We build special-purpose assembly machines in our own shop. We need a servo-driven parallel jaw gripper that takes steel parts by one end and carries them between stations, 50 a year.

1. Grip parts 40 to 55 mm wide and up to 33 mm thick from outside. Cover no more than the last 13 mm of the part.
2. Carry 1.2 kg by friction, threefold safe against slipping at a friction coefficient of 0.1. The part's centre of mass hangs under the grip or within 10 mm of it.
3. Full closing stroke within 0.5 s, touching the part at no more than 10 mm/s a jaw. Grip force is set from the controller.
4. Keep hold of the part in an emergency stop.
5. Survive the drive's full torque against a part or an end stop.
6. Bolt to our bracket, whose flat face lies beside the tool, 51 mm from its centre line. Seven holes lie in one upright row: M6 at 0, ±20 and ±40 mm, 5 mm dowels at ±30 mm. The bracket is 12 mm thick along the centre line.
7. Reach at least 175 mm ahead of the mount. The last 45 mm, with open jaws, passes an opening 85 mm wide and 55 mm high.
8. Behind the mount, stay within 70 mm square. Only the connectors and their seats may stand out, on the bracket side, up to 80 mm from the centre line, with cables leaving rearward. Overall length 550 mm, mass 6 kg at most.
9. Run from our cabinet's 230 V three-phase servo supply, 400 W, through M23 connectors. Give 24 V signals for jaws open, jaws closed empty, part in place, and part held at a width we can set.
10. IP40. Gripping faces can be changed on the machine.
11. Our jobbing shop has no moulds or dies, and one fitter builds each unit.

**Design reasoning**

**What the part asks of the jaws**

A 1.2 kg part weighs 11.8 N. Threefold safety at a friction coefficient of 0.1 needs 3 × 11.8 / (2 × 0.1) = 177 N a jaw. I set 230 N, which gives a factor of 3.9.

That is enough while the centre of mass hangs under the grip. At 10 mm of offset the load also turns the part with 0.12 N m. Over the 22 mm high hooks, friction at 230 N resists with about 2 × 230 × 0.1 × 5.5 mm = 0.25 N m, only twice as much, and a part that pivots can fall. For offset parts the controller therefore sets 177 N for the weight plus 3 × 0.118 / (2 × 0.1 × 0.0055) = 322 N against pivoting, or 500 N a jaw.

The gripping hooks open to 57 mm and close to 39 mm, so each jaw travels 9 mm under power. Hard stops lie 0.5 mm beyond each end.

**From a rotating motor to two opposed strokes**

The opening ahead and the 70 mm square behind ask for a slim tool with its motor on the centre line. A left-and-right-hand screw would lie across that line and need a bevel or belt stage to turn the drive. A wedge would need a linear actuator first. A pinion on the centre line drives two opposed racks directly and keeps the jaws centred. The two rack forces form a couple, so they put little side load on the pinion's bearings.

**Getting the racks through the opening**

The opening is 55 mm high, and guards above and below take 8 mm each. I make the nose 34 mm high, for 50 mm in all. The pinion has 20 teeth of module 0.7, so its pitch radius is 7 mm. The jaw channel is then 21 mm high, between 6.5 mm walls. Module 1 with 20 teeth and the same 2.6 mm of rack behind the teeth would need 27.7 mm, leaving walls of about 3 mm. Module 1 with 14 teeth would fit, but needs a profile shift against undercut.

The small teeth have a price. Full torque puts 1,640 N on each rack, and the pinion's roots see 1,640 / (12 × 0.7 × 0.32) = 610 MPa before any stress raiser. At a grip of 230 N it is about 130 MPa, and at 500 N about 280. Pinion and racks are therefore case-hardened 16MnCr5.

The racks slide between the hard-anodised channel walls and lands on a bronze guide plate and a steel cover. A shim behind the guide plate, picked from 0.2 to 0.4 mm, sets 0.04 mm of end play and later takes up wear.

**Torque from the motor to the tips**

Without friction, 230 N a jaw needs 2 × 230 × 0.007 = 3.2 N m at the pinion. The hooks stand 35.5 mm ahead of the mesh, so each jaw tilts and rubs in its guides. I allow a third for that and set 4.8 N m. In the same proportion, 500 N a jaw takes 10.4 N m. This loss is an estimate, to be measured on the first unit.

Driven directly, a 0.8 N m motor falls far short. A bought 10:1 planetary gearhead, size 60, gives 0.8 × 10 × 0.96 = 7.7 N m continuously. The 10.4 N m for offset parts is more than that, but the motor gives it only until the brake sets. At 50 mm/s a jaw, the motor turns at only 680 rpm.

The motor's 2.4 N m peak becomes 23 N m. The gearhead allows 24 and the jaw coupling's spider 25, so the current limit in the servo drive must be right. The soft spider also dulls the blow when the jaws meet the part.

A spring-applied 1 N m brake on the motor shaft holds 10 N m through the gearing. At 500 N each, the jaws push back with only 2 × 500 × 0.007 = 7 N m. It keeps the part in an emergency stop, and spares the motor from standing at stall current.

**Fingers and stops at full torque**

In proportion to the grip torque, the peak puts 1,100 N on each tip. The 42CrMo4 fingers are 10 × 22 mm. They are weakest near the end, where they are cut back to let the part pass. There they see 1,100 × 10.5 / 55 mm³ = 210 MPa.

The gripping faces are separate inserts. Each shank lies in a pocket and is held by one M3 screw from outside, so it changes on the machine. Its neck sees 250 MPa.

If the jaws run to their ends, a lug on the cover meets a notch in each rack. As a 2.5 mm high cantilever it sees about 240 MPa.

**Seeing the part**

The guards carry a flat light beam 1 mm ahead of the cover face that stops the part. The sensors lie sunk behind steel ramps. Two 4 mm inductive barrels read a stepped flag on one finger and switch with the hooks 39.5 and 56 mm apart, outside the range of the parts.

For the settable width, a small magnetic switch slides along the nose over a bar magnet in one rack. The magnet lies at 35 degrees, so 9 × tan 35° = 6.3 mm of sliding covers the whole stroke.

**A motor built into 55 mm square**

A finished brake motor would also fit and save several pieces. I build around a bought frameless stator and magnet sleeve because that lets me place both M23 sockets on the bracket side, facing rearward, and choose the brake and encoder. The price is a shrink fit, some press work and an encoder zero to program.

The stator is shrunk into the aluminium frame with 0.09 mm. At 80 K rise the frame outgrows the steel by 0.044 mm, so half the grip remains. Phase wires and signal wires leave the winding through separate ways. The earth path runs through bare joint faces and serrated washers.

**Making fifty a year without tooling**

Bodies, plates and housings are milled from bar and plate. The head's flange, bodies and nose carry the jaw loads and are 7075. The mounting plate, spacer and motor casing are 6061. Shafts are turned and ground, and the pinion is hobbed. The flag and shim are laser-cut. Milling shapes the inside corners: pockets have radii, and the jaw channel is cut 0.02 mm wider a side for its hard coat.

Bearings, gearhead, coupling, brake, sensors, sockets and standard fasteners are bought.

**Building from both ends**

The stator frame is screwed to the gearhead first, with a long key passing down the frame's relieved corners. The rotor then slides in from the rear, complete with its bearings, brake and rear housing. The gearhead's collar clamps its shaft through a hole that is plugged afterwards. The encoder is zeroed before its cover goes on.

The pinion, body and nose form a second unit, which meets the first at the coupling. The jaws enter last from the front. They are in time when, fully shut, both tails lie flush with the nose's sides. Cover and guards close the front.

A nipple under the nose greases the mesh and slides. The jaws come out after the guards and cover are unscrewed.

**Check against the brief**

- Part sizes: met. Hooks run from 39 to 57 mm, and the guards leave 34 mm for the thickness. The tips cover 11 mm of the part.
- Payload: with the centre of mass under the grip, met by calculation at 3.9 times, if the guide friction is as assumed. At 10 mm of offset, threefold safety isn't shown yet for parts at least 22 mm thick: 500 N a jaw gives just that, with nothing over for a wrong guess at the guide friction. The grip must be measured with the brake set, and the current raised if it falls short. Threefold safety is missed for thinner offset parts, which resist pivoting less: at 10 mm of thickness, the 323 N left beside the weight's share give 2 × 323 × 0.1 × 2.5 mm = 0.16 N m, only 1.4 times the load's 0.12 N m. A long bar held by its end will droop, and a part that pivots can fall. Before release, the inserts for these parts must get ledges above and below the part that stop it pivoting. Their gap and reach have to be worked out from the parts' thicknesses, which the buyer has yet to name. The model doesn't have these ledges.
- Stroke and touch: 8 mm at 50 mm/s and 1 mm at 5 mm/s take 0.36 s, plus a little for starting and stopping. Met by calculation, if the controller knows the part's width and slows down in time. The drive's current limit sets the grip force.
- Emergency stop: met while a part is carried, since the brake is then already set. Its 10 N m is three times the 3.2 N m with which the jaws push back at 230 N each, and 1.4 times the 7 N m at 500 N. The machine may lift the part only once the brake has set.
- Full torque: missed in a crash at full speed, where the rotor's inertia adds an estimated 320 N a jaw. With 2 × 320 × 0.007 = 4.5 N m more, 27.5 N m is over the limits of gearhead and spider. Without the crash, to be tested. The thin margins are the pinion's teeth, the gearhead, the coupling and the racks' 2.6 mm webs, at an estimated 550 MPa. The M3 screw of each insert is pulled with 1,100 × 6.5 / 4.5 = 1.6 kN. Without the assumed guide friction, each tip sees 1,640 N and the webs 820 MPa. The drive's peak current must be cut, or gearhead, spider and racks strengthened, before release.
- Bracket: met, with all seven holes in the plate's edge. That edge is only 10 mm wide. A 100 N sideways push at the tips loads the five screws with up to 100 × 207 / 5 = 4.1 kN together, so side knocks are the mount's weak direction. The buyer must still name the side load to expect, and the screws be worked out for it.
- Reach and opening: met. Reach is 197 mm, and the front is 73 × 50 mm with the jaws at their outer stops, provided that the sensors' loose leads are tied back along the body.
- Room behind: met, at 60 mm square, with sockets 72 mm from the centre line.
- Length: met, 481 mm without mating plugs.
- Mass: about 5 kg by estimate, to be weighed.
- Supply: met, by a 230 V, 400 W motor and two M23 sockets. Signals: all four are there, but to be tested. The closed signal comes only 0.25 mm of jaw travel before the drive's limit, so the flag must be trimmed with care.
- IP40: to be tested with a 1 mm probe. Shrouds on the guide plate close in the pinion.
- Changing gripping faces: met, one screw each.
- Shop: met as to tooling. No piece that we make needs a mould or die. One fitter building it alone is still to be tried.

design.py (build123d, millimetres) builds the pieces and their assembly, and ends with product, the parts list, where each made piece names the folder of its shop programs. Its other words: bodies: what moves as one, the first standing still; joins: how the copies of a body hold; joints: a tree, each at 0 in the pose drawn; stops: copies that meet at the end of a range; couples: gears, screws, belts and cables; cables: drawn only; order: each copy with the way it comes from, and how far; show: about six seconds of the product at work; stands: false if it is held, hung or bolted down; mounted: what a wall, door or bench holds; planet: wheels on a carrier; yearly: how many are made in a year; spec: the ratings, loads, sizes and flows of such a product; drives: what moves each axis; tools: tool points with their payload; tolerances: datums, sizes and fits that matter, by piece. Part 1 of 3:

FILE: design.py
"""Inline servo gripper: brake motor, 10:1 planetary gearhead, soft coupling, pinion and two rack jaws.

Pieces are built with Z along the centre line toward the motor, Y up and X toward the far side.
"""

import math
from dataclasses import dataclass

from build123d import *


# ---- Standards
PITCH = {2: 0.4, 2.5: 0.45, 3: 0.5, 4: 0.7, 5: 0.8, 6: 1, 8: 1.25}  # ISO coarse threads
CLEARANCE = {2.5: 2.9, 3: 3.4, 4: 4.5, 5: 5.5}
COUNTERBORE = {2.5: 5, 3: 6, 4: 8, 5: 9}
CAP_HEAD = {2: (3.8, 1.5), 2.5: (4.5, 2), 3: (5.5, 2.5), 4: (7, 3), 5: (8.5, 4)}  # ISO 4762: head, key
SUNK_HEAD = 6.72  # ISO 10642 M3
B608, B6000, B6001, B6903 = (8, 22, 7), (10, 26, 8), (12, 28, 8), (17, 30, 7)  # bore, outside, width
CLIP_12, CLIP_17 = (11.5, 1, 3.3, 1.8), (16.2, 1, 3.8, 2.3)  # DIN 471: groove, thickness, lug, width
CLIP_28, CLIP_30 = (29.4, 1.2, 4.8, 2.9), (31.4, 1.2, 4.8, 3)  # DIN 472
CLIP_PLAY = 0.1
KEY_3, KEY_4, KEY_5 = (3, 10, 1.8, 1.4), (4, 16, 2.5, 1.8), (5, 16, 3, 2.3)  # DIN 6885 A: width, length, depth in shaft, in hub
SEAL_W, SEAL_GRIP = 7, (1.2, 0.3)  # DIN 3760; when free, its lip is so much under the shaft and its case over the bore
LEAD_IN = 0.5
SLIP, PILOT_PLAY = 0.02, 0.05  # off a shaft's diameter, and off a pilot's
PRESS, SHRINK = 0.02, 0.09  # a shrink fit is put together with its aluminium outer part at 150 C
SEAT = 0.01  # k6, on a shaft under a bearing
BOND = 0.04
DOWEL, DOWEL_L, LONG_DOWEL_L, DOWEL_GRIP = 4, 12, 30, 7

# ---- Mounting plate, spacer and flange
AXIS = 50  # the centre line above the plate's lower edge
PLATE_T, PLATE_NEAR, PLATE_FAR, PLATE_BORE = 10, 51, 33, 30
EDGE_THREADS, EDGE_DOWELS, TOP_THREADS = (-40, -20, 0, 20, 40), (-30, 30), (-17, 25)
TAG_W, TAG_H, TAG_T, TAG_R, TAG_AT = 49, 17, 4, 1, (5, 40)
SPACER_T, FLANGE_T = 17, 10
SADDLE_W, SADDLE_TOP, SADDLE_BOTTOM, SADDLE_R = 80, 28, 17, 15
SIDE_SCREW, TOP_SCREW, STACK_DOWEL = (34.5, 8), (16, 23), (25, 23.5)
SPACER_SCREW = (24, 7)
TUNNEL = 31  # round the coupling

# ---- Body and nose
BODY_W, BODY_TOP, BODY_BOTTOM, BODY_R, BODY_EDGE = 52, 17, 38, 4, 0.8
REAR_L, FRONT_L = 43, 50
BODY_SCREW, BODY_DOWEL = (20, 11), 20
BODY_MOUNT, BODY_MOUNT_Z, BODY_MOUNT_HEAD = 19.5, 10.5, (10, 10)
BODY_SEAT_L, BODY_SHOULDER = 44, 23
NOSE_FLANGE_T, NOSE_L, NOSE_W, NOSE_H = 5.5, 63, 32, 34
NOSE_SCREW = (21.5, 12)
NOSE_LOW_SCREW, NOSE_DOWEL = (12, -30), (0, -24)
NOSE_PILOT_L, NOSE_RECESS, PINION_WAY = 3, 20, 16
NIPPLE_Z, NIPPLE_THREAD, NIPPLE_HEX, NIPPLE_FUNNEL = -12, 6.5, (7, 3), (5, 1.5)  # DIN 3405 A M6, for a push gun, under the nose
SWITCH_D, SWITCH_L, SWITCH_Y, SWITCH_Z, SWITCH_BORE_Z = 4, 20, 13.5, -34, -39.5  # jaw switch in the nose's upper wall
SLOT_W, SLOT_L, SLOT_Z, NOTCH_L = 4.2, 11, -24.5, 5

# ---- Jaws
CHANNEL_H, CHANNEL_FLOOR, COAT_GROWTH = 21, 16.7, 0.02  # the channel is milled wider by what its hard coat builds up
GUIDE_T, LAND_T, JAW_W, COVER_T = 3, 2.5, 28, 3
SLIDE_PLAY, LAND_PLAY = 0.02, 0.03  # a side
GUIDE_SHIM_T, GUIDE_SHIM_H = 0.3, 20.6  # the shim's stock is picked, from 0.2 to 0.4, to set the jaws' end play, and again after wear
GUIDE_SCREW, SHROUD_W, SHROUD_H, SHROUD_GAP = 12.6, 19.2, 11.8, 0.2
RACK_M, PINION_TEETH, PINION_W, RACK_GAPS, RACK_BACKLASH = 0.7, 20, 12, 9, 0.04
CLOSING, OPENING, LIMIT = 4, 6, 0.5  # each jaw's travel to its stops, and how far short of them the drive turns back
ARM_END, FOOT_T, FOOT_GAP, FOOT_ROOT, JAW_EDGE = 12, 6.5, 0.8, 0.75, 0.3
FINGER_SCREW_PITCH, SLEEVE, SLEEVE_OUT = 12, (6, 4.2, 4), 1.4  # locating sleeve: outside, bore, length; and how far it enters the finger
STOP_X, STOP_RELIEF, STOP_NOTCH = (2.7, 6.2), 1.2, 2.8  # the two flanks of a stop lug on the cover
JAW_MAGNET, JAW_MAGNET_MIDDLE, JAW_MAGNET_ANGLE, MAGNET_PLAY = (12, 2, 1), (-1, 5.5), 35, 0.2
COVER_SCREW, GUARD_SCREW = (12, 13), (7, -52)  # across and up; across and from the nose's rear face
BUSH = (5, 8, 5)

# ---- Fingers and guards
FINGER_IN, FINGER_T, FINGER_H, FINGER_L, FINGER_BACK = 20.5, 10, 22, 58, 10
REBATE_L, TONGUE_T, FINGER_R, TIP_SCREW = 9, 2.5, 2, 4.5
TIP_SHANK, TIP_PLAY, INNER_R, OUTER_R, STEP_L, STEP_R = 14, 0.05, 2.1, 2.5, 4, 1.5  # the insert's pocket between two ribs
TIP_L, TIP_T, HOOK_L, HOOK_H, TIP_LEAD, SERRATION, SERRATION_PITCH = 18, 3.5, 4, 1.5, 1, 0.5, 1.2
GUARD_W, GUARD_L, GUARD_T, GUARD_R, GUARD_BACK = 52, 29.5, 8, 3, 44.5
GUARD_PAD, GUARD_SKIRT, SKIRT_L, GUARD_LIP, LIP_T, LIP_EDGE, RAMP_ANGLE = 12, 5, 21, 5, 2, 19, 41
BEAM_W, BEAM_T, BEAM_PLAY, LENS, LEAD_WAY, LEAD_WAY_X = 11.6, 4, 0.3, (12, 1), 3.2, 12.3

# ---- Side sensors
BARREL_D, BARREL_L, BARREL_PITCH, BARREL_Y, SENSING_GAP = 4, 36, 9, -32, 0.8
CLAMP_L, CLAMP_H, CLAMP_T, CLAMP_R, CLAMP_Z, CLAMP_SLIT = 9, 18, 7, 2.5, 16.5, 0.8
FLAG_T, FLAG_SCREWS = 1.9, (-6, 2)
SHUT_STEP, OPEN_STEP = 12.25, 4  # these edges of the flag pass their barrels' axes with the hooks 39.5 and 56 apart
FLAG_OUTLINE = [(0.5, 6), (9.5, 6), (9.5, -10), (16.5, -17), (16.5, -40), (OPEN_STEP, -40), (OPEN_STEP, -32), (SHUT_STEP, -32),
                (SHUT_STEP, -10 - SHUT_STEP), (0.5, -10.5)]

# ---- Jaw coupling of size 14 with long hubs, and pinion shaft
HUB_D, HUB_L, HUB_GAP, CLAW_L, SPIDER_T, SPIDER_CORE = 30, 18.5, 13, 11.5, 10, 13
PINION_END, PINION_COLLAR, PINION_COLLAR_L, TIP_ROOT = 0.5, 15, 4, 0.4

# ---- Gearhead, bought whole. Its output face is the usual one of size 60: pilot 40, four M5 on 52, shaft 14 with a 5 mm key.
GEAR_D, GEAR_PILOT, GEAR_PILOT_L, GEAR_PCD, GEAR_SHAFT, GEAR_SHAFT_L = 60, 40, 3, 52, 14, 32
OUTPUT_L, RING_L = 34, 26
ADAPTER_W, ADAPTER_L, ADAPTER_R, ACCESS_X, ACCESS_Z, RADIAL_Z = 60, 24, 3.5, 10, 16, 5
OUTPUT_THREAD_L, ADAPTER_THREAD_L, PLUG_THREAD_L, PLUG_SUNK = 10, 11, 16, 5.5
GEAR_M, SUN_TEETH, PLANET_TEETH, RING_TEETH, SHIFT, GEAR_BACKLASH, PLANETS = 0.4, 12, 48, 108, 0.3, 0.03, 3
REGISTER, REGISTER_L, RING_FACE, SPIGOT_L, GEAR_DOWEL_ANGLE = 46, 2, 10.5, 12, 22.5
OUTPUT_BEARING_Z, OUTPUT_SEAT_L, CARRIER_ROOM = 8, 23.4, 38
CARRIER_D, CARRIER_T, CARRIER_SHOULDER, CARRIER_RING_T, CARRIER_RING_BORE = 36, 10, 20.5, 3, 9
POST_D, POST_PCD = 6, 29
PLANET_PIN, NEEDLE, THRUST_WASHER, PLANET_ROOM, PLANET_W = (6, 20), (6, 10, 8), (6.1, 12, 0.5), 10, 8.9
SUN_GAP, SUN_W, SUN_NECK, SUN_NECK_L, SUN_NECK_R, SUN_HEX, SUN_HEX_L, SUN_FLOAT = 0.3, 9.7, 4, 6, 0.7, 5.5, 10, 0.1
ADAPTER_SHOULDER, ADAPTER_ROOM = 24, 32
CLAMP_HUB_NOSE, CLAMP_HUB_COLLAR, CLAMP_HUB_COLLAR_L, CLAMP_HUB_SLIT, CLAMP_HUB_FLOOR = 2, 16, 7, 1, 13
COLLAR, COLLAR_Z = (12, 28, 11), 15

# ---- Motor. Its face is that of a 55 mm servo frame: pilot 40, four holes on 63, shaft 9 x 20.
MOTOR_W, MOTOR_PILOT, MOTOR_PILOT_L, MOTOR_PCD, MOTOR_SHAFT, MOTOR_SHAFT_L = 55, 40, 2.5, 63, 9, 20
MOTOR_FLANGE_T, MOTOR_FLANGE_R, FRAME_L, FRAME_FLAT, RELIEF_R, FRAME_EDGE_R = 7, 3, 126, 35, 5, 1
HOUSING_L, CAP_L, CAP_D, RIB_W, SHOULDER, BLEND_R = 36, 10, 47, 23, (19.5, 23), 4
HOUSING_FLAT = 32
BOSS_OUT, BOSS_IN, BOSS_TOP, BOSS_L, BOSS_R = 39, 22, 29, 26, 2
SOCKET_Y, POWER_Z, FEEDBACK_Z = 16, 13, 20
SOCKET_BASE, SOCKET_BASE_T, SOCKET_SCREW = 25, 3, 9.9  # the M23 socket's standard flange: four holes on a square of 19.8
SOCKET_D, SOCKET_H, SOCKET_AXIS, SOCKET_REACH, SOCKET_NECK, SOCKET_RIB_Z = 24, 33, 19, 25, (21, 6), 8
SOCKET_ELBOW = [(-3, 21.5, 26.5, 4), (11, 29, 26.5, 12.5), (SOCKET_REACH, SOCKET_D, SOCKET_D, 11.5)]  # place, width, height, radius
LID_T, LID_SEAM, LID_EAR, LID_SCREWS = 5, 0.3, 3, [(-2, 9.7), (-8.7, 4.7)]
SOCKET_THREAD, SOCKET_THREAD_L = 23, 12  # M23
FRAME_BORE, FRAME_SHOULDER, FRAME_SPIGOT_L, TIE_SCREW = 48, 47, 3, (14.3, 23.5)
TIE_SUNK, TOOTHED_WASHER = 3.8, (3.2, 5.5, 0.45)
SHIELD_HUB, SHIELD_L, SHIELD_LIP, WAVE_Z, SHIM = 32, 18, 14, 8, (20, 25.9, 0.5)
WAVE = (21.4, 25.6, 0.3, 1.4)  # bore, outside, sheet, fitted height; it stands 3.2 high when free
STACK_Z, STACK_L, STATOR_YOKE, SLOTS, POLES, AIR_GAP = 23, 60, 4, 12, 8, 0.5
STATOR_BORE = B6000[1] + 0.5  # the front bearing passes through it on the rotor
WINDING_BORE, WINDING_D, WINDING_L = 31.5, 41, 8  # the end turns keep 3 of air to frame, flange, brake and rotor
ROTOR_BORE, ROTOR_L, ROTOR_COLLAR, ROTOR_COLLAR_L, ROTOR_NECK = 14, 64, 17, 3, 13
BRAKE_D, BRAKE_L, BRAKE_PCD, BRAKE_FLANGE, BRAKE_DISC, BRAKE_PLATE, BRAKE_GAP, BRAKE_HUB = 40, 25, 33, 2, 3.5, 2.5, 0.2, 15
POCKET_D, POCKET_FLOOR, HOUSING_SHOULDER = 40, 7, 17
WIRE_HOLE, WIRE_HOLE_X, PASSAGE, PASSAGE_Y, RECESS = 6, -20.5, 7.5, 8, (17, 7)
PASSAGE_END, POWER_PASSAGE_L, LINER = 15, 13.5, (5, 6.1, 9)  # the liner stands past the edge where the phases turn
HOLDER_D, HOLDER_L, HOLDER_GRIP, ENCODER_MAGNET = 11, 10.5, 6, (6, 2.5)
HOLDER_SEAT = B608[0] - 0.04  # H7; the aluminium holder stays tight on the hot shaft, and so keeps the encoder's zero
BOARD_D, BOARD_T, BOARD_FLAT, BOARD_PCD, BOARD_HOLE, BOARD_SPACER, HEADER_X = 38, 1.6, 15, 29, 3.2, (3.2, 6, 10), -8.5
EARTH_AT, LUG_TURN, LUG_T, LUG_L, LOCK_WASHER = (-12.2, 7.8), -10, 0.6, 9, (3.1, 6.2, 0.8)
CAP_SCREW, CAP_SPIGOT_L, CAP_ROOM, CAP_FLOOR, O_RING, O_GROOVE = (7.5, 23.5), 4.5, 34, 2.5, (37, 1.5), (37.6, 2)

# ---- Plugs and markers on the sensors' leads
M8_NUT, M8_BODY = [(8, 5), (10, 7), (9, 1), (10, 2)], [(8.5, 10), (6.5, 2), (5.5, 3)]  # diameter and length of each step
MARKER_L, MARKER_W, MARKER_H, SENSOR_LEAD = 24, 7, 5, 3
HOOD_W, HOOD_T, HOOD_L, HOOD_FRONT, HOOD_WAIST, HOOD_NECK, JACK_PITCH, BOOT = 32, 15, 27, 7, 20, 15, 25, (6.5, 13)  # DE-9
FERRITE, TAPE = (3.5, 7, 7), (13, 7, 12, 0.4)  # bore, outside, length; width, height, length, thickness
GROMMET, LEAD_SLEEVE = (2.6, 4.5, 3.5), (1.6, 3.5, 8)  # squeezed in the nose's bore and in the guards' lead ways
ENCODER_PLUG = (5, 14, 9)

# ---- Stations along the centre line, from the plate's front face
X_SPACER = -SPACER_T
X_FLANGE = X_SPACER - FLANGE_T
X_REAR = X_FLANGE - REAR_L
X_NOSE = X_REAR - FRONT_L  # the nose's rear face
X_GUIDE = X_NOSE - CHANNEL_FLOOR - GUIDE_SHIM_T
X_JAW = X_GUIDE - GUIDE_T - JAW_W / 2
X_COVER = X_NOSE - NOSE_L
X_FINGER = X_NOSE - FINGER_BACK
X_TIP = X_FINGER - FINGER_L + REBATE_L
X_GUARD = X_NOSE - GUARD_BACK
X_PINION = X_JAW - JAW_W / 2 + LAND_T + PINION_END  # front of its teeth
X_GEAR = PLATE_T
X_SHAFT_END = X_GEAR - GEAR_SHAFT_L
X_PINION_END = X_SHAFT_END - HUB_GAP
X_RING = X_GEAR + OUTPUT_L
X_ADAPTER = X_RING + RING_L
X_MOTOR = X_ADAPTER + ADAPTER_L
X_FRAME = X_MOTOR + MOTOR_FLANGE_T
X_HOUSING = X_FRAME + FRAME_L
X_BRAKE = X_HOUSING - FRAME_SPIGOT_L
X_CAP = X_HOUSING + HOUSING_L
X_BOARD = X_HOUSING + POCKET_FLOOR + BOARD_SPACER[2]
X_ROTOR = X_FRAME + STACK_Z + (STACK_L - ROTOR_L) / 2
X_MOTOR_BEARING = X_MOTOR + WAVE_Z + SHIM[2] + WAVE[3]
X_HOLDER = X_BRAKE + B608[2]
X_OUTPUT_BEARINGS = (X_GEAR + OUTPUT_BEARING_Z, X_GEAR + OUTPUT_BEARING_Z + B6903[2] + CLIP_30[1])
X_PINION_BEARINGS = (X_NOSE + NOSE_PILOT_L, X_NOSE + BODY_SEAT_L - B6001[2])
X_INPUT_BEARING = X_ADAPTER - B6001[2]
X_CLAMP_HUB = X_INPUT_BEARING - CLAMP_HUB_NOSE
X_COLLAR = X_ADAPTER + COLLAR_Z
X_BARREL = X_FINGER + FLAG_T + SENSING_GAP

PINION_R = RACK_M * PINION_TEETH / 2
RACK_TIP = PINION_R - RACK_M
LAND_H = 2 * (RACK_TIP - LAND_PLAY)
FORK_H, PLUG_H = CHANNEL_H + 2 * COAT_GROWTH, CHANNEL_H - 2 * SLIDE_PLAY
PLUG_L = X_JAW - JAW_W / 2 - X_COVER
PLANET_R = GEAR_M * (SUN_TEETH + PLANET_TEETH) / 2
RATIO = 1 + RING_TEETH / SUN_TEETH
BARREL_X = -(BODY_W + CLAMP_T) / 2

ON = (Align.CENTER, Align.CENTER, Align.MIN)
UNDER = (Align.CENTER, Align.CENTER, Align.MAX)
CORNER = (Align.MIN, Align.MIN, Align.MIN)
REAR, FRONT, TOP, BOTTOM, FAR, NEAR = (0, 0, 1), (0, 0, -1), (0, 1, 0), (0, -1, 0), (1, 0, 0), (-1, 0, 0)


# ---- Holes, outlines and teeth
@dataclass(frozen=True)
class Holes:
    """One line of a hole table."""

    face: tuple  # the way that their face looks
    at: list  # centres on that face
    d: float
    depth: float
    kind: str = "drilled"  # drilled, flat, milled, reamed, bored or tapped
    through: bool = False
    head: tuple = (0, 0)  # counterbore: diameter, depth
    sink: float = 0  # countersink's diameter

    @property
    def core(self):
        """Diameter and depth of the hole that is drilled for a tap or reamer."""
        if self.kind == "tapped":
            return round(self.d - PITCH[self.d] + 0.001, 1 if self.d > 3 else 2), self.depth + 2 * PITCH[self.d]
        return round(self.d - 0.2, 1), self.depth + 0.6


def tapped(face, at, m, depth, **more):
    return Holes(face, at, m, depth, "tapped", **more)


def reamed(face, at, d, depth, **more):
    return Holes(face, at, d, depth, "reamed", **more)


def bored(face, at, d, depth, **more):
    return Holes(face, at, d, depth, "bored", sink=d + 2 * LEAD_IN, **more)


def clear(face, at, m, depth, sunk=0, **more):
    """Clearance holes for a screw M m, whose head lies sunk deep in a counterbore."""
    return Holes(face, at, CLEARANCE[m], depth, through=True, **{"head": (COUNTERBORE[m], sunk) if sunk else (0, 0), **more})


def drill(table):
    """Cuts a hole table from the piece that is being built."""
    for holes in table.values():
        with Locations(*[Plane(p, z_dir=holes.face) for p in holes.at]):
            Cylinder(holes.d / 2, holes.depth, align=UNDER, mode=Mode.SUBTRACT)
            if holes.kind in ("tapped", "reamed") and not holes.through:
                Cylinder(holes.core[0] / 2, holes.core[1], align=UNDER, mode=Mode.SUBTRACT)
            if holes.head[1]:
                Cylinder(holes.head[0] / 2, holes.head[1], align=UNDER, mode=Mode.SUBTRACT)
            if holes.sink:
                Cone(holes.d / 2 - 0.1, holes.sink / 2, (holes.sink - holes.d) / 2 + 0.1, align=UNDER, mode=Mode.SUBTRACT)


def two(x, y, z):
    return [(-x, y, z), (x, y, z)]


def four(x, y, z):
    return two(x, y, z) + two(x, -y, z)


def opposite(x, y, z):
    return [(x, y, z), (-x, -y, z)]


def circle(d, count, first, z):
    turns = [math.radians(first + k * 360 / count) for k in range(count)]
    return [(d / 2 * math.cos(a), d / 2 * math.sin(a), z) for a in turns]


def outline(corners, plane=Plane.XY):
    """A face through corners (x, y) or (x, y, radius)."""
    with BuildSketch() as sketch:
        with BuildLine():
            Polyline(*[c[:2] for c in corners], close=True)
        make_face()
        for x, y, radius in (c for c in corners if len(c) > 2):
            fillet(sketch.vertices().sort_by_distance((x, y, 0))[0], radius)
    return plane * sketch.sketch


def mirrored(corners):
    """A whole outline from the corners of its half at +x."""
    return corners + [(-x, *rest) for x, *rest in corners[::-1]]


def quartered(corners):
    """A whole outline from the corners of its first quarter."""
    half = mirrored(corners)
    return half + [(x, -y, *rest) for x, y, *rest in half[::-1]]


def stepped(z, steps, inside=False, edge=LEAD_IN):
    """The (radius, z) line of diameters (d, length) one after another, with its outer corners chamfered."""
    way, line = -1 if inside else 1, []
    for k, (d, length) in enumerate(steps):
        proud = [way * (d - steps[n][0]) / 2 if 0 <= n < len(steps) else math.inf for n in (k - 1, k + 1)]
        first, last = (min(edge, p / 2) if p > 0.1 else 0 for p in proud)
        line += [(d / 2 - way * first, z), (d / 2, z + first)] if first else [(d / 2, z)]
        z += length
        line += [(d / 2, z - last), (d / 2 - way * last, z)] if last else [(d / 2, z)]
    return line


def section(line):
    return outline([(0, line[0][1]), *line, (0, line[-1][1])], Plane.XZ)


def hollow(line):
    revolve(section(line), Axis.Z, mode=Mode.SUBTRACT)


def turn(outside, *insides):
    """Revolves an outer line, and takes the inner ones from it."""
    revolve(section(outside), Axis.Z)
    for line in insides:
        hollow(line)


def groove(d, z, width, inside=False):
    """A groove to the diameter d, from z on."""
    far = d / 2 - 2 if inside else d / 2 + 2
    revolve(outline([(d / 2, z), (far, z), (far, z + width), (d / 2, z + width)], Plane.XZ), Axis.Z, mode=Mode.SUBTRACT)


def keyway(d, key, z):
    """A closed keyway on top of the diameter d, with its middle at z."""
    with BuildSketch(Plane((0, d / 2 - key[2], z), x_dir=REAR, z_dir=TOP)) as seat:
        SlotOverall(key[1], key[0])
    extrude(seat.sketch, key[0], mode=Mode.SUBTRACT)


def hexagon(key, z):
    with BuildSketch(Plane.XY.offset(z)) as sketch:
        RegularPolygon(key / 2, 6, major_radius=False)
    return sketch.sketch


def hexagon_socket(key, top, depth):
    extrude(hexagon(key, top), -depth, mode=Mode.SUBTRACT)


def cut(x, y, z):
    """Takes away the box between the pairs x, y and z."""
    with Locations((min(x), min(y), min(z))):
        Box(*(abs(b - a) for a, b in (x, y, z)), align=CORNER, mode=Mode.SUBTRACT)


def flanks(module, teeth, shift=0, thin=0, tip=1, root=1.25, first=0):
    """For each 20 degree involute tooth its rising and its falling flank, as points; the first lies so many pitches from +X."""
    pitch, pressure = module * teeth / 2, math.radians(20)
    base, low, high = pitch * math.cos(pressure), pitch + module * (shift - root), pitch + module * (shift + tip)
    involute = lambda r: math.tan(a := math.acos(min(base / r, 1))) - a
    middle = (module * (math.pi / 2 + 2 * shift * math.tan(pressure)) - thin) / (2 * pitch) + involute(pitch)
    radii = [low + (high - low) * k / 4 for k in range(5)]
    side = lambda k, way: [(r * math.cos(a := 2 * math.pi * (k + first) / teeth + way * (middle - involute(r))), r * math.sin(a)) for r in radii]
    return [(side(k, -1), side(k, 1)[::-1]) for k in range(teeth)]


def gear(teeth):
    """The face within a list of flanks."""
    sides = [side for tooth in teeth for side in tooth]
    edges = [Edge.make_spline(side) for side in sides] + [Edge.make_line(a[-1], b[0]) for a, b in zip(sides, sides[1:] + sides[:1])]
    return Face(Wire(edges))


# ---- Mounting plate, spacer and flange
PLATE_OUTLINE = [(-PLATE_NEAR, -AXIS), (PLATE_FAR, -AXIS), (PLATE_FAR, AXIS), (-PLATE_NEAR, AXIS)]
PLATE_HOLES = {
    "shaft way": Holes(REAR, [(0, 0, PLATE_T)], PLATE_BORE, PLATE_T, through=True),
    "gearhead pilot": bored(REAR, [(0, 0, PLATE_T)], GEAR_PILOT, GEAR_PILOT_L + 0.5),
    "gearhead screws": clear(FRONT, circle(GEAR_PCD, 4, 45, 0), 5, PLATE_T, 5.5),
    "spacer screws": tapped(REAR, four(*SPACER_SCREW, PLATE_T), 5, PLATE_T, through=True),
    "dowels": reamed(REAR, two(*STACK_DOWEL, PLATE_T), DOWEL - PRESS, PLATE_T, through=True),
    "edge threads": tapped(NEAR, [(-PLATE_NEAR, y, PLATE_T / 2) for y in EDGE_THREADS], 6, 12),
    "edge dowels": reamed(NEAR, [(-PLATE_NEAR, y, PLATE_T / 2) for y in EDGE_DOWELS], 5, 10),
    "top threads": tapped(TOP, [(x, AXIS, PLATE_T / 2) for x in TOP_THREADS], 5, 10),
}
SADDLE = [(-SADDLE_W / 2, -SADDLE_BOTTOM), (SADDLE_W / 2, -SADDLE_BOTTOM), (SADDLE_W / 2, SADDLE_TOP, SADDLE_R),
          (-SADDLE_W / 2, SADDLE_TOP, SADDLE_R)]
SPACER_HOLES = {
    "tunnel": Holes(FRONT, [(0, 0, 0)], TUNNEL, SPACER_T, through=True, sink=TUNNEL + 2 * LEAD_IN),
    "plate screws": clear(FRONT, four(*SPACER_SCREW, 0), 5, SPACER_T, 6),
    "side screws": tapped(FRONT, four(*SIDE_SCREW, 0), 5, 13),
    "top screws": tapped(FRONT, two(*TOP_SCREW, 0), 4, 11),
    "dowels": reamed(FRONT, two(*STACK_DOWEL, 0), DOWEL + SLIP, SPACER_T, through=True),
}
FLANGE_HOLES = {
    "tunnel": Holes(FRONT, [(0, 0, 0)], TUNNEL, FLANGE_T, through=True, sink=TUNNEL + 2 * LEAD_IN),
    "side screws": clear(FRONT, four(*SIDE_SCREW, 0), 5, FLANGE_T, 5.2),
    "top screws": clear(FRONT, two(*TOP_SCREW, 0), 4, FLANGE_T, 7),
    "dowels": reamed(FRONT, two(*STACK_DOWEL, 0), DOWEL + SLIP, FLANGE_T, through=True),
    "body dowels": reamed(FRONT, two(BODY_DOWEL, 0, 0), DOWEL + SLIP, FLANGE_T, through=True),
    "body screws": clear(REAR, four(*BODY_SCREW, FLANGE_T), 4, FLANGE_T, 4.5),
}


def make_mounting_plate():
    with BuildPart() as plate:
        extrude(outline(PLATE_OUTLINE), PLATE_T, dir=REAR)
        drill(PLATE_HOLES)
    return plate.part


def make_tag_block():
    with BuildPart() as block:
        with BuildSketch():
            RectangleRounded(TAG_W, TAG_H, TAG_R)
        extrude(amount=TAG_T)
    return block.part


def make_spacer():
    with BuildPart() as spacer:
        extrude(outline(SADDLE), SPACER_T, dir=REAR)
        drill(SPACER_HOLES)
    return spacer.part


def make_body_flange():
    with BuildPart() as flange:
        extrude(outline(SADDLE), FLANGE_T, dir=REAR)
        drill(FLANGE_HOLES)
    return flange.part


# ---- Body and nose
BODY_OUTLINE = [(-BODY_W / 2, -BODY_BOTTOM, BODY_R), (BODY_W / 2, -BODY_BOTTOM, BODY_R), (BODY_W / 2, BODY_TOP, BODY_R),
                (-BODY_W / 2, BODY_TOP, BODY_R)]
REAR_BODY_HOLES = {
    "tunnel": Holes(REAR, [(0, 0, REAR_L)], TUNNEL, REAR_L, through=True, sink=TUNNEL + 2 * LEAD_IN),
    "body screws": clear(REAR, four(*BODY_SCREW, REAR_L), 4, REAR_L),
    "dowels": reamed(REAR, two(BODY_DOWEL, 0, REAR_L), DOWEL - PRESS, REAR_L, through=True),
}
FRONT_BODY_HOLES = {
    "shaft way": Holes(FRONT, [(0, 0, 0)], BODY_SHOULDER, FRONT_L, through=True),
    "bearing seat": bored(FRONT, [(0, 0, 0)], B6001[1], BODY_SEAT_L + CLIP_PLAY),  # with end play, so that the nose doesn't jam the bearings
    "mounting holes": clear(TOP, two(BODY_MOUNT, BODY_TOP, BODY_MOUNT_Z), 5, BODY_TOP + BODY_BOTTOM, head=BODY_MOUNT_HEAD),
    "upper nose screws": tapped(FRONT, two(*NOSE_SCREW, 0), 4, 8),  # they run out into the counterbores; their screws stop short
    "lower nose screws": tapped(FRONT, two(*NOSE_LOW_SCREW, 0), 4, 9),
    "nose dowel": reamed(FRONT, [(*NOSE_DOWEL, 0)], DOWEL - PRESS, DOWEL_GRIP),
    "body screws": tapped(REAR, four(*BODY_SCREW, FRONT_L), 4, 13),
    "rear dowels": reamed(REAR, two(BODY_DOWEL, 0, FRONT_L), DOWEL + SLIP, 6),
    "clamp screw": tapped(NEAR, [(-BODY_W / 2, BARREL_Y, CLAMP_Z)], 3, 7),
}
NOSE_HOLES = {
    "pinion way": Holes(REAR, [(0, 0, NOSE_PILOT_L)], PINION_WAY, NOSE_PILOT_L + CHANNEL_FLOOR, through=True, head=(NOSE_RECESS, 2)),
    "screws": clear(REAR, two(*NOSE_SCREW, 0) + two(*NOSE_LOW_SCREW, 0), 4, NOSE_FLANGE_T),
    "dowel": reamed(REAR, [(*NOSE_DOWEL, 0)], DOWEL + SLIP, NOSE_FLANGE_T, through=True),
    "switch bore": Holes(REAR, [(0, SWITCH_Y, NOSE_PILOT_L)], SWITCH_D + 0.1, NOSE_PILOT_L - SWITCH_BORE_Z),
    "guide screws": tapped(FRONT, two(GUIDE_SCREW, 0, -CHANNEL_FLOOR), 2.5, 6),
    "cover screws": tapped(FRONT, opposite(*COVER_SCREW, -NOSE_L), 3, 10),
    "guard screws": clear(TOP, two(GUARD_SCREW[0], NOSE_H / 2, GUARD_SCREW[1]), 3, NOSE_H),
    "grease nipple": tapped(BOTTOM, [(0, -NOSE_H / 2, NIPPLE_Z)], 6, (NOSE_H - PINION_WAY) / 2 + 1, through=True),
}


def make_rear_body():
    with BuildPart() as body:
        extrude(outline(BODY_OUTLINE), REAR_L, dir=REAR)
        drill(REAR_BODY_HOLES)
    return body.part


def make_front_body():
    with BuildPart() as body:
        extrude(outline(BODY_OUTLINE), FRONT_L, dir=REAR)
        chamfer(body.edges().group_by(Axis.Z)[0], BODY_EDGE)
        drill(FRONT_BODY_HOLES)
    return body.part


def make_nose():
    with BuildPart() as nose:
        extrude(outline(BODY_OUTLINE), NOSE_FLANGE_T, dir=FRONT)
        Box(NOSE_W, NOSE_H, NOSE_L, align=UNDER)
        Cylinder((B6001[1] - PILOT_PLAY) / 2, NOSE_PILOT_L, align=ON)  # pilot, which also holds the front bearing
        chamfer(nose.edges().sort_by(Axis.Z)[-1], LEAD_IN)
        cut((-NOSE_W, NOSE_W), (-FORK_H / 2, FORK_H / 2), (-NOSE_L, -CHANNEL_FLOOR))  # jaw channel
        chamfer(nose.edges().filter_by(Axis.X).group_by(Axis.Z)[0].sort_by(Axis.Y)[1:3], LEAD_IN)
        drill(NOSE_HOLES)
        with BuildSketch(Plane((0, SWITCH_Y, 0), x_dir=REAR, z_dir=TOP)):
            with Locations((SLOT_Z, 0)):
                SlotOverall(SLOT_L, SLOT_W)  # to set the switch along the jaw's slanted magnet
            SlotOverall(2 * NOTCH_L, SLOT_W)  # its lead comes up here
            Rectangle(2 * NOTCH_L, SLOT_W, align=(Align.MIN, Align.CENTER))
        extrude(amount=NOSE_H / 2 - SWITCH_Y, mode=Mode.SUBTRACT)
    return nose.part


# ---- Jaw guides, jaws and fingers
GUIDE_L = GUIDE_T + JAW_W - LAND_T - SHROUD_GAP
GUIDE_HOLES = {
    "pinion way": Holes(FRONT, [(0, 0, -GUIDE_L)], PINION_WAY, GUIDE_L, "flat", through=True),
    "screws": clear(FRONT, two(GUIDE_SCREW, 0, -GUIDE_T - LAND_T), 2.5, GUIDE_T + LAND_T, 2.7),
}
GUIDE_SHIM_HOLES = {
    "pinion way": Holes(REAR, [(0, 0, GUIDE_SHIM_T)], PINION_WAY + 0.4, GUIDE_SHIM_T, through=True),
    "screws": clear(REAR, two(GUIDE_SCREW, 0, GUIDE_SHIM_T), 2.5, GUIDE_SHIM_T),
}
PLUG_END = PLUG_L - SLIDE_PLAY
COVER_HOLES = {
    "bush seat": Holes(REAR, [(0, 0, PLUG_L + LAND_T)], BUSH[1], BUSH[2] + 0.5, "bored", sink=BUSH[1] + 0.6),
    "screws": clear(FRONT, opposite(*COVER_SCREW, -COVER_T), 3, COVER_T, 1.7),  # the bush centres the cover before they are tightened
    "guard screws": clear(TOP, two(GUARD_SCREW[0], PLUG_H / 2, NOSE_L + GUARD_SCREW[1]), 3, PLUG_H),
}
JAW_BACK = CHANNEL_H / 2 - SLIDE_PLAY
FOOT_W = JAW_W - 2 * (LAND_T + FOOT_GAP)
FINGER_SCREWS = (-FINGER_SCREW_PITCH / 2, FINGER_SCREW_PITCH / 2)
STOP_NOTCH_X = (STOP_X[0] - OPENING, STOP_X[1] + CLOSING)
STOP_NOTCH_OUTLINE = [*[(x, STOP_NOTCH - JAW_W / 2, FOOT_ROOT) for x in STOP_NOTCH_X], *[(x, -JAW_W) for x in STOP_NOTCH_X[::-1]]]
# The bar magnet lies aslant, so that sliding the switch 6.3 along the nose moves its trip point through the whole stroke.
MAGNET_SEAT = Plane((JAW_MAGNET_MIDDLE[0], JAW_BACK, JAW_MAGNET_MIDDLE[1]), x_dir=FAR, z_dir=TOP).rotated((0, JAW_MAGNET_ANGLE, 0))
MAGNET_SLOT_W, MAGNET_SLOT_DEPTH = (size + MAGNET_PLAY for size in JAW_MAGNET[1:])
JAW_HOLES = {
    "screws": clear(NEAR, [(FINGER_IN - FOOT_T, 0, z) for z in FINGER_SCREWS], 4, FOOT_T, 2.5),
    "sleeves": Holes(FAR, [(FINGER_IN, 0, z) for z in FINGER_SCREWS], SLEEVE[0], SLEEVE[2] - SLEEVE_OUT, "milled"),
}
FINGER_HOLES = {
    "jaw screws": tapped(NEAR, [(0, 0, X_JAW - X_FINGER + z) for z in FINGER_SCREWS], 4, 7.1, head=(SLEEVE[0], SLEEVE_OUT + 0.2)),
    "tip screw": clear(FAR, [(FINGER_T, 0, REBATE_L - FINGER_L - TIP_SCREW)], 3, TONGUE_T, sink=SUNK_HEAD),
    "flag screws": tapped(REAR, [(FINGER_T / 2, -y, 0) for y in FLAG_SCREWS], 3, 6),
}
TIP_POCKET = mirrored([(FINGER_H / 2 + 5, -FINGER_L - 12), (FINGER_H / 2 + 5, -FINGER_L), (TIP_SHANK / 2, -FINGER_L, OUTER_R),
                       (TIP_SHANK / 2, REBATE_L - FINGER_L, INNER_R)])
STEP_H = FINGER_T - TONGUE_T - TIP_T
FINGER_STEP = [(0, -FINGER_L), (STEP_H, -FINGER_L), (STEP_H, STEP_L - FINGER_L, STEP_R), (0, STEP_L - FINGER_L)]
TIP_PLAN = mirrored([(FINGER_H / 2, -TIP_L), (FINGER_H / 2, -REBATE_L), ((TIP_SHANK - TIP_PLAY) / 2, -REBATE_L, INNER_R),
                     ((TIP_SHANK - TIP_PLAY) / 2, -0.3, OUTER_R)])
HOOK_X = -TIP_T - HOOK_H
SERRATIONS = [(HOOK_L + TIP_LEAD + way * SERRATION_PITCH) / 2 - TIP_L for way in (1, -1)]
TIP_OUTLINE = [(0, 0), (-TIP_T, 0), (-TIP_T, HOOK_L - TIP_L), (HOOK_X, HOOK_L - TIP_L),
               *[corner for z in SERRATIONS for corner in ((HOOK_X, z + SERRATION), (HOOK_X + SERRATION, z), (HOOK_X, z - SERRATION))],
               (HOOK_X, TIP_LEAD - TIP_L), (HOOK_X + TIP_LEAD, -TIP_L), (-TIP_LEAD, -TIP_L), (0, TIP_LEAD - TIP_L)]
TIP_HOLES = {"screw": tapped(FAR, [(0, 0, -TIP_SCREW)], 3, TIP_T, through=True)}


def make_guide_shim():
    with BuildPart() as shim:
        Box(NOSE_W, GUIDE_SHIM_H, GUIDE_SHIM_T, align=ON)
        drill(GUIDE_SHIM_HOLES)
    return shim.part


def make_guide_plate():
    with BuildPart() as plate:
        Box(NOSE_W, PLUG_H, GUIDE_T - SLIDE_PLAY, align=UNDER)
        Box(NOSE_W, LAND_H, GUIDE_T + LAND_T, align=UNDER)  # the land keeps the racks against the channel's walls
        Box(SHROUD_W, SHROUD_H, GUIDE_L, align=UNDER)  # the shrouds shut the pinion in, and hold the racks while the cover goes on
        drill(GUIDE_HOLES)
    return plate.part


def cover_land():
    """The land with its two stop lugs; a relief at each flank's root clears the edge of the jaw's notch."""
    left, right = STOP_X
    with BuildSketch() as land:
        Rectangle(NOSE_W, LAND_H)
        with Locations(*opposite((left + right) / 2, PLUG_H / 4, 0)):
            Rectangle(right - left, PLUG_H / 2)
        with Locations(*opposite(left - STOP_RELIEF, LAND_H / 2, 0), *opposite(right + STOP_RELIEF, LAND_H / 2, 0)):
            Circle(STOP_RELIEF, mode=Mode.SUBTRACT)
    return land.sketch


def make_jaw_cover():
    with BuildPart() as cover:
        Box(NOSE_W, NOSE_H, COVER_T, align=UNDER)
        Box(NOSE_W, PLUG_H, PLUG_END, align=ON)
        extrude(cover_land(), PLUG_L + LAND_T)
        chamfer(cover.edges().group_by(Axis.Z)[-1], LEAD_IN)
        drill(COVER_HOLES)
    return cover.part


def make_rack_jaw():
    """The far jaw, with its origin on the pinion's axis; the near one is the same, turned over.

    The two are in time when both tails lie flush with the nose's sides, with the jaws shut.
    """
    half = lambda y: (math.pi * RACK_M + RACK_BACKLASH) / 4 + (PINION_R - y) * math.tan(math.radians(20))
    low, root = RACK_TIP - 0.1, PINION_R + 1.25 * RACK_M
    with BuildPart() as jaw:
        with Locations((-ARM_END, RACK_TIP, -JAW_W / 2)):
            Box(ARM_END + FINGER_IN, JAW_BACK - RACK_TIP, JAW_W, align=CORNER)  # arm
        chamfer(jaw.edges().filter_by(Axis.X).group_by(Axis.Z)[-1].sort_by(Axis.Y)[0], LEAD_IN)  # leads the teeth into mesh and onto the land
        chamfer(jaw.edges().group_by(Axis.Y)[-1], JAW_EDGE)
        with Locations((FINGER_IN - FOOT_T, FOOT_GAP - RACK_TIP, -FOOT_W / 2)):
            Box(FOOT_T, 2 * RACK_TIP, FOOT_W, align=CORNER)  # foot
        level = jaw.edges().filter_by_position(Axis.Y, RACK_TIP - 0.1, RACK_TIP + 0.1)
        by_foot = level.filter_by_position(Axis.X, FINGER_IN - FOOT_T - 0.1, FINGER_IN - 1)
        fillet(by_foot.filter_by_position(Axis.Z, 1 - JAW_W / 2, JAW_W / 2 - 1), FOOT_ROOT)
        with BuildSketch():
            with GridLocations(math.pi * RACK_M, 0, RACK_GAPS, 1):
                Polygon((-half(low), low), (half(low), low), (half(root), root), (-half(root), root), align=None)
        extrude(amount=JAW_W, both=True, mode=Mode.SUBTRACT)
        extrude(outline(STOP_NOTCH_OUTLINE, Plane.XZ), CHANNEL_H, dir=TOP, mode=Mode.SUBTRACT)  # for the stop lug
        with BuildSketch(MAGNET_SEAT):
            SlotCenterToCenter(JAW_MAGNET[0], MAGNET_SLOT_W)
        extrude(amount=-MAGNET_SLOT_DEPTH, mode=Mode.SUBTRACT)
        drill(JAW_HOLES)
    return jaw.part


def make_finger():
    with BuildPart() as finger:
        Box(FINGER_T, FINGER_H, FINGER_L, align=(Align.MIN, Align.CENTER, Align.MAX))
        fillet(finger.edges().filter_by(Axis.Y).group_by(Axis.Z)[0].sort_by(Axis.X)[-1], FINGER_R)
        extrude(outline(TIP_POCKET, Plane.YZ), FINGER_T - TONGUE_T, dir=FAR, mode=Mode.SUBTRACT)  # the ribs beside it carry the grip
        extrude(outline(FINGER_STEP, Plane.XZ), FINGER_H, both=True, mode=Mode.SUBTRACT)  # the work passes here
        drill(FINGER_HOLES)
    return finger.part


def make_tip_insert():
    with BuildPart() as tip:
        extrude(outline(TIP_OUTLINE, Plane.XZ), FINGER_H / 2, both=True)
        extrude(outline(TIP_PLAN, Plane.YZ), -HOOK_X, dir=NEAR, mode=Mode.INTERSECT)
        drill(TIP_HOLES)
    return tip.part


# ---- Guards and side sensors
GUARD_SCREW_Z = GUARD_BACK + GUARD_SCREW[1]
GUARD_INSIDE = NOSE_W / 2 + 0.1
RAMP = [(GUARD_T - LIP_T, -GUARD_L), (0, (GUARD_T - LIP_T) * math.tan(math.radians(RAMP_ANGLE)) - GUARD_L), (0, -GUARD_L)]
SENSOR_ROOM = [(-GUARD_W, -GUARD_PAD), (-GUARD_W, -GUARD_PAD - BEAM_W), (GUARD_INSIDE, -GUARD_PAD - BEAM_W, INNER_R),
               (GUARD_INSIDE, -GUARD_PAD, INNER_R)]
LIP_NOTCH = [(GUARD_W, GUARD_LIP - GUARD_L), (LIP_EDGE, GUARD_LIP - GUARD_L, INNER_R), (LIP_EDGE, -2 * GUARD_L), (GUARD_W, -2 * GUARD_L)]
CLAMP_OUTLINE = [(x, way * CLAMP_H / 2, CLAMP_R) for x, way in ((0, -1), (CLAMP_T, -1), (CLAMP_T, 1), (0, 1))]
UPPER_GUARD_HOLES = {"screws": tapped(BOTTOM, two(GUARD_SCREW[0], 0, GUARD_SCREW_Z), 3, 5)}
LOWER_GUARD_HOLES = {"screws": clear(TOP, two(GUARD_SCREW[0], GUARD_T, GUARD_SCREW_Z), 3, GUARD_T, 6)}
CLAMP_HOLES = {
    "barrels": reamed(REAR, [(CLAMP_T / 2, way * BARREL_PITCH / 2, CLAMP_L / 2) for way in (1, -1)], BARREL_D, CLAMP_L, through=True),
    "screw": clear(NEAR, [(0, 0, 0)], 3, CLAMP_T, sink=SUNK_HEAD),
}
FLAG_HOLES = {"screws": clear(REAR, [(FINGER_T / 2, y, FLAG_T) for y in FLAG_SCREWS], 3, FLAG_T)}


def guard(holes):
    """A guard, with its origin at the rear of the pad that sits on the nose."""
    with BuildPart() as part:
        with Locations((-GUARD_W / 2, -GUARD_SKIRT, -GUARD_L)):
            Box(GUARD_W, GUARD_SKIRT + GUARD_T, GUARD_L, align=CORNER)
        fillet(part.edges().filter_by(Axis.Z).group_by(Axis.Y)[-1], GUARD_R)
        cut((-GUARD_INSIDE, GUARD_INSIDE), (-GUARD_SKIRT, 0), (-GUARD_L, 0))  # it straddles the nose
        extrude(outline(SENSOR_ROOM, Plane.XZ.offset(GUARD_SKIRT)), GUARD_SKIRT + BEAM_T, dir=TOP, mode=Mode.SUBTRACT)
        cut((-GUARD_W, GUARD_W), (-GUARD_SKIRT, 0), (-GUARD_L, -SKIRT_L))  # the skirts end behind the jaw cover's face, which stops the work
        extrude(outline(RAMP, Plane.YZ), GUARD_W, both=True, mode=Mode.SUBTRACT)  # leads the work in over the sensor
        extrude(outline(LIP_NOTCH, Plane.XZ), GUARD_T, dir=TOP, mode=Mode.SUBTRACT)
        cut((LEAD_WAY_X - LEAD_WAY / 2, LEAD_WAY_X + LEAD_WAY / 2), (0, LEAD_WAY), (-GUARD_PAD, 0))  # the sensor's lead
        drill(holes)
    return part.part


def make_upper_guard():
    return guard(UPPER_GUARD_HOLES)


def make_lower_guard():
    return guard(LOWER_GUARD_HOLES)


def make_sensor_clamp():
    with BuildPart() as clamp:
        extrude(outline(CLAMP_OUTLINE), CLAMP_L / 2, both=True)
        drill(CLAMP_HOLES)
        cut(((CLAMP_T - CLAMP_SLIT) / 2, (CLAMP_T + CLAMP_SLIT) / 2), (-CLAMP_H, BARREL_PITCH / 2), (-CLAMP_L, CLAMP_L))
    return clamp.part


def make_sensor_flag():
    """The upper step damps one barrel when the jaws are closed; the lower step frees the other when they are open."""
    with BuildPart() as flag:
        extrude(outline([(*corner, 1) for corner in FLAG_OUTLINE]), FLAG_T, dir=REAR)
        drill(FLAG_HOLES)
    return flag.part


# ---- Pinion shaft
PINION_COLLAR_Z = X_PINION_BEARINGS[0] - PINION_COLLAR_L - X_PINION
PINION_L = X_PINION_END - X_PINION
PINION_TIP_L = BUSH[2] + PINION_END
PINION_SEAT_L = BODY_SEAT_L - NOSE_PILOT_L + CLIP_12[1] + CLIP_PLAY
PINION_STEPS = [(BUSH[0] - 0.03, PINION_TIP_L), (2 * (PINION_R + RACK_M), PINION_W), (B6001[0], PINION_COLLAR_Z - PINION_W),
                (PINION_COLLAR, PINION_COLLAR_L), (B6001[0] + SEAT, PINION_SEAT_L),
                (B6001[0] - SLIP, X_PINION_END - X_PINION_BEARINGS[0] - PINION_SEAT_L)]
PINION_LINE = stepped(-PINION_TIP_L, PINION_STEPS, edge=0.3)
PINION_LINE[2:3] = [(PINION_STEPS[0][0] / 2, -TIP_ROOT), (PINION_STEPS[0][0] / 2 + TIP_ROOT, 0)]  # eases the root of the hardened tip
PINION_GROOVE = (CLIP_12[0], X_PINION_BEARINGS[1] + B6001[2] - X_PINION, CLIP_12[1] + CLIP_PLAY)
PINION_KEY_Z = PINION_L - HUB_L / 2
TUBE_D, TUBE_BORE, TUBE_L = 15.5, B6001[0] + 0.2, X_PINION_BEARINGS[1] - X_PINION_BEARINGS[0] - B6001[2]
TUBE_OUT, TUBE_IN = stepped(0, [(TUBE_D, TUBE_L)], edge=0.3), stepped(0, [(TUBE_BORE, TUBE_L)], True, 0.3)

def make_pinion_shaft():
    with BuildPart() as shaft:
        turn(PINION_LINE)
        with BuildSketch():
            Circle(PINION_R + 2 * RACK_M)
            add(gear(flanks(RACK_M, PINION_TEETH, thin=RACK_BACKLASH / 2, tip=1.1)), mode=Mode.SUBTRACT)
        extrude(amount=PINION_W, mode=Mode.SUBTRACT)
        groove(*PINION_GROOVE)
        keyway(B6001[0], KEY_4, PINION_KEY_Z)
    return shaft.part


def make_bearing_spacer():
    with BuildPart() as tube:
        turn(TUBE_OUT, TUBE_IN)
    return tube.part


# ---- Parts of the bought gearhead
OUTPUT_OUT = stepped(-GEAR_PILOT_L, [(GEAR_PILOT - PILOT_PLAY, GEAR_PILOT_L), (GEAR_D, OUTPUT_L)], edge=0.3)
OUTPUT_IN = stepped(-GEAR_PILOT_L, [(B6903[1], GEAR_PILOT_L + OUTPUT_SEAT_L), (CARRIER_ROOM, OUTPUT_L - OUTPUT_SEAT_L - REGISTER_L - 0.2),
                                    (REGISTER, REGISTER_L + 0.2)], True)
OUTPUT_GROOVE = (CLIP_30[0], OUTPUT_BEARING_Z + B6903[2] - CLIP_PLAY / 2, CLIP_30[1] + CLIP_PLAY)
OUTPUT_HOLES = {
    "mounting threads": tapped(FRONT, circle(GEAR_PCD, 4, 45, 0), 5, OUTPUT_THREAD_L),
    "ring screws": clear(FRONT, circle(GEAR_PCD, 4, 0, 0), 3, OUTPUT_L, 10),
    "dowel": reamed(REAR, circle(GEAR_PCD + 1, 1, GEAR_DOWEL_ANGLE, OUTPUT_L), 3 - PRESS, 4.5),
}
RING_TIP = GEAR_M * (RING_TEETH - 2 * (1 + SHIFT))
RING_SPACES = flanks(GEAR_M, RING_TEETH, -SHIFT, -GEAR_BACKLASH / 2, tip=1.25, root=1, first=0.5)
RING_OUT = stepped(-REGISTER_L, [(REGISTER - SLIP, REGISTER_L), (GEAR_D, RING_L)], edge=0.3)
RING_IN = stepped(-REGISTER_L, [(RING_TIP - 0.2, REGISTER_L + RING_FACE), (REGISTER, RING_L - RING_FACE)], True, 0.3)
RADIALS = {"top": TOP, "near": NEAR, "bottom": BOTTOM, "far": FAR}
RING_HOLES = {
    "screws": tapped(FRONT, circle(GEAR_PCD, 4, 0, 0), 3, 7),
    "dowel": reamed(FRONT, circle(GEAR_PCD + 1, 1, GEAR_DOWEL_ANGLE, 0), 3 + SLIP, 4.5),
    **{side: clear(way, [(way[0] * GEAR_D / 2, way[1] * GEAR_D / 2, RING_L - RADIAL_Z)], 3, (GEAR_D - REGISTER) / 2 + 1, sink=SUNK_HEAD + 0.4)
       for side, way in RADIALS.items()},
}
ADAPTER_OUTLINE = quartered([(ADAPTER_W / 2, ADAPTER_W / 2, ADAPTER_R)])
ADAPTER_SPIGOT = stepped(-SPIGOT_L, [(REGISTER - SLIP, SPIGOT_L + 1)])
ADAPTER_IN = stepped(-SPIGOT_L, [(B6001[1], SPIGOT_L), (ADAPTER_SHOULDER, 2), (ADAPTER_ROOM, ADAPTER_L - MOTOR_PILOT_L - 2.5),
                                 (MOTOR_PILOT, MOTOR_PILOT_L + 0.5)], True)
ADAPTER_GROOVE = (CLIP_28[0], -B6001[2] - CLIP_28[1] - CLIP_PLAY, CLIP_28[1] + CLIP_PLAY)
ADAPTER_HOLES = {
    "motor screws": tapped(REAR, circle(MOTOR_PCD, 4, 45, ADAPTER_L), 5, ADAPTER_THREAD_L),
    "key way": Holes(TOP, [(ACCESS_X, ADAPTER_W / 2, ACCESS_Z)], 6.8, 24, through=True),  # to the collar's screw
    "plug thread": tapped(TOP, [(ACCESS_X, ADAPTER_W / 2, ACCESS_Z)], 8, PLUG_THREAD_L),
    **{side: tapped(way, [(way[0] * REGISTER / 2, way[1] * REGISTER / 2, -RADIAL_Z)], 3, 6.2) for side, way in RADIALS.items()},
}
CARRIER_L = X_RING - X_SHAFT_END
CARRIER_SEAT = (X_GEAR - GEAR_PILOT_L - 2 - X_RING, X_OUTPUT_BEARINGS[1] + B6903[2] - X_RING)  # the seal and both bearings
CARRIER_STEPS = [(GEAR_SHAFT - SLIP, CARRIER_L + CARRIER_SEAT[0]), (B6903[0] + SEAT, CARRIER_SEAT[1] - CARRIER_SEAT[0]),
                 (CARRIER_SHOULDER, -CARRIER_SEAT[1] - CARRIER_T), (CARRIER_D, CARRIER_T)]
CARRIER_GROOVE = (CLIP_17[0], X_OUTPUT_BEARINGS[0] - CLIP_17[1] - CLIP_PLAY - X_RING, CLIP_17[1] + CLIP_PLAY)
CARRIER_KEY_Z = HUB_L / 2 - CARRIER_L
PLANET_PIN_GRIP = PLANET_PIN[1] - PLANET_ROOM - CARRIER_RING_T  # the pins are h5, and stand on the floor of their holes
CARRIER_HOLES = {"planet pins": Holes(REAR, circle(2 * PLANET_R, PLANETS, 90, 0), PLANET_PIN[0] - PRESS, PLANET_PIN_GRIP, "flat")}
CARRIER_RING_HOLES = {"planet pins": reamed(REAR, circle(2 * PLANET_R, PLANETS, 90, CARRIER_RING_T), PLANET_PIN[0] - PRESS, CARRIER_RING_T,
                                            through=True)}
CARRIER_RING_OUT, CARRIER_RING_IN = stepped(0, [(CARRIER_D, CARRIER_RING_T)], edge=0.3), stepped(0, [(CARRIER_RING_BORE, CARRIER_RING_T)], True, 0.3)
PLANET_IN = stepped(0, [(NEEDLE[1] - SEAT, PLANET_W)], True, 0.3)  # N6, for the needle cup
CLAMP_HUB_L = X_COLLAR + COLLAR[2] / 2 - X_CLAMP_HUB
CLAMP_HUB_SLIT_Z = CLAMP_HUB_NOSE + B6001[2] + CLAMP_HUB_COLLAR_L
CLAMP_HUB_OUT = stepped(0, [(B6001[0] + SEAT, CLAMP_HUB_NOSE + B6001[2]), (CLAMP_HUB_COLLAR, CLAMP_HUB_COLLAR_L),
                            (COLLAR[0] - SLIP, CLAMP_HUB_L - CLAMP_HUB_SLIT_Z)], edge=0.3)
CLAMP_HUB_IN = [(MOTOR_SHAFT / 2, CLAMP_HUB_FLOOR)] + stepped(0, [(MOTOR_SHAFT, CLAMP_HUB_L)], True, 0.3)[2:]
CLAMP_HUB_GROOVE = (CLIP_12[0], CLAMP_HUB_NOSE - CLIP_12[1] - CLIP_PLAY, CLIP_12[1] + CLIP_PLAY)


def make_output_housing():
    with BuildPart() as housing:
        turn(OUTPUT_OUT, OUTPUT_IN)
        groove(*OUTPUT_GROOVE, inside=True)
        drill(OUTPUT_HOLES)
    return housing.part


def make_ring_gear():
    with BuildPart() as ring:
        turn(RING_OUT, RING_IN)
        extrude(Pos(0, 0, -REGISTER_L) * gear(RING_SPACES), REGISTER_L + RING_FACE, dir=REAR, mode=Mode.SUBTRACT)
        drill(RING_HOLES)
    return ring.part


def make_adapter():
    with BuildPart() as adapter:
        extrude(outline(ADAPTER_OUTLINE), ADAPTER_L, dir=REAR)
        turn(ADAPTER_SPIGOT, ADAPTER_IN)
        groove(*ADAPTER_GROOVE, inside=True)
        drill(ADAPTER_HOLES)
    return adapter.part


def make_carrier():
    with BuildPart() as carrier:
        turn(stepped(-CARRIER_L, CARRIER_STEPS))
        groove(*CARRIER_GROOVE)
        keyway(GEAR_SHAFT, KEY_5, CARRIER_KEY_Z)
        with Locations(*circle(POST_PCD, PLANETS, 30, 0)):
            Cylinder(POST_D / 2, PLANET_ROOM, align=ON)  # the ring seats on these posts, which set the planets' end float
        drill(CARRIER_HOLES)
    return carrier.part


def make_carrier_ring():
    with BuildPart() as ring:
        turn(CARRIER_RING_OUT, CARRIER_RING_IN)
        drill(CARRIER_RING_HOLES)
    return ring.part


def make_planet():
    with BuildPart() as planet:
        extrude(gear(flanks(GEAR_M, PLANET_TEETH, -SHIFT, GEAR_BACKLASH / 2)), PLANET_W, dir=REAR)
        hollow(PLANET_IN)
    return planet.part


def make_sun():
    """It floats on its hexagon in the clamp hub, and the planets centre it."""
    with BuildPart() as sun:
        extrude(hexagon(SUN_HEX, SUN_W + SUN_NECK_L), SUN_HEX_L)
        Cylinder(SUN_NECK / 2, SUN_W + SUN_NECK_L, align=ON)
        fillet(sun.edges().filter_by(GeomType.CIRCLE).sort_by(Axis.Z)[-1], SUN_NECK_R)
        extrude(gear(flanks(GEAR_M, SUN_TEETH, SHIFT, GEAR_BACKLASH / 2)), SUN_W, dir=REAR)
    return sun.part


def make_clamp_hub():
    with BuildPart() as hub:
        turn(CLAMP_HUB_OUT, CLAMP_HUB_IN)
        extrude(hexagon(SUN_HEX + SUN_FLOAT, 0), SUN_HEX_L + SUN_GAP, mode=Mode.SUBTRACT)
        groove(*CLAMP_HUB_GROOVE)
        cut((-COLLAR[0], COLLAR[0]), (-CLAMP_HUB_SLIT / 2, CLAMP_HUB_SLIT / 2), (CLAMP_HUB_SLIT_Z + 0.5, CLAMP_HUB_L))
    return hub.part


# ---- Motor
MOTOR_FLANGE_OUTLINE = quartered([(MOTOR_W / 2, MOTOR_W / 2, MOTOR_FLANGE_R)])
SHIELD_STEPS = [(MOTOR_PILOT - PILOT_PLAY, MOTOR_PILOT_L), (FRAME_BORE + 4, MOTOR_FLANGE_T), (FRAME_BORE - PILOT_PLAY, FRAME_SPIGOT_L),
                (SHIELD_HUB, SHIELD_L - MOTOR_FLANGE_T - FRAME_SPIGOT_L)]
SHIELD_IN = stepped(-MOTOR_PILOT_L, [(SHIELD_LIP, MOTOR_PILOT_L), (B608[1], WAVE_Z), (B6000[1], SHIELD_L - WAVE_Z)], True, 0.3)
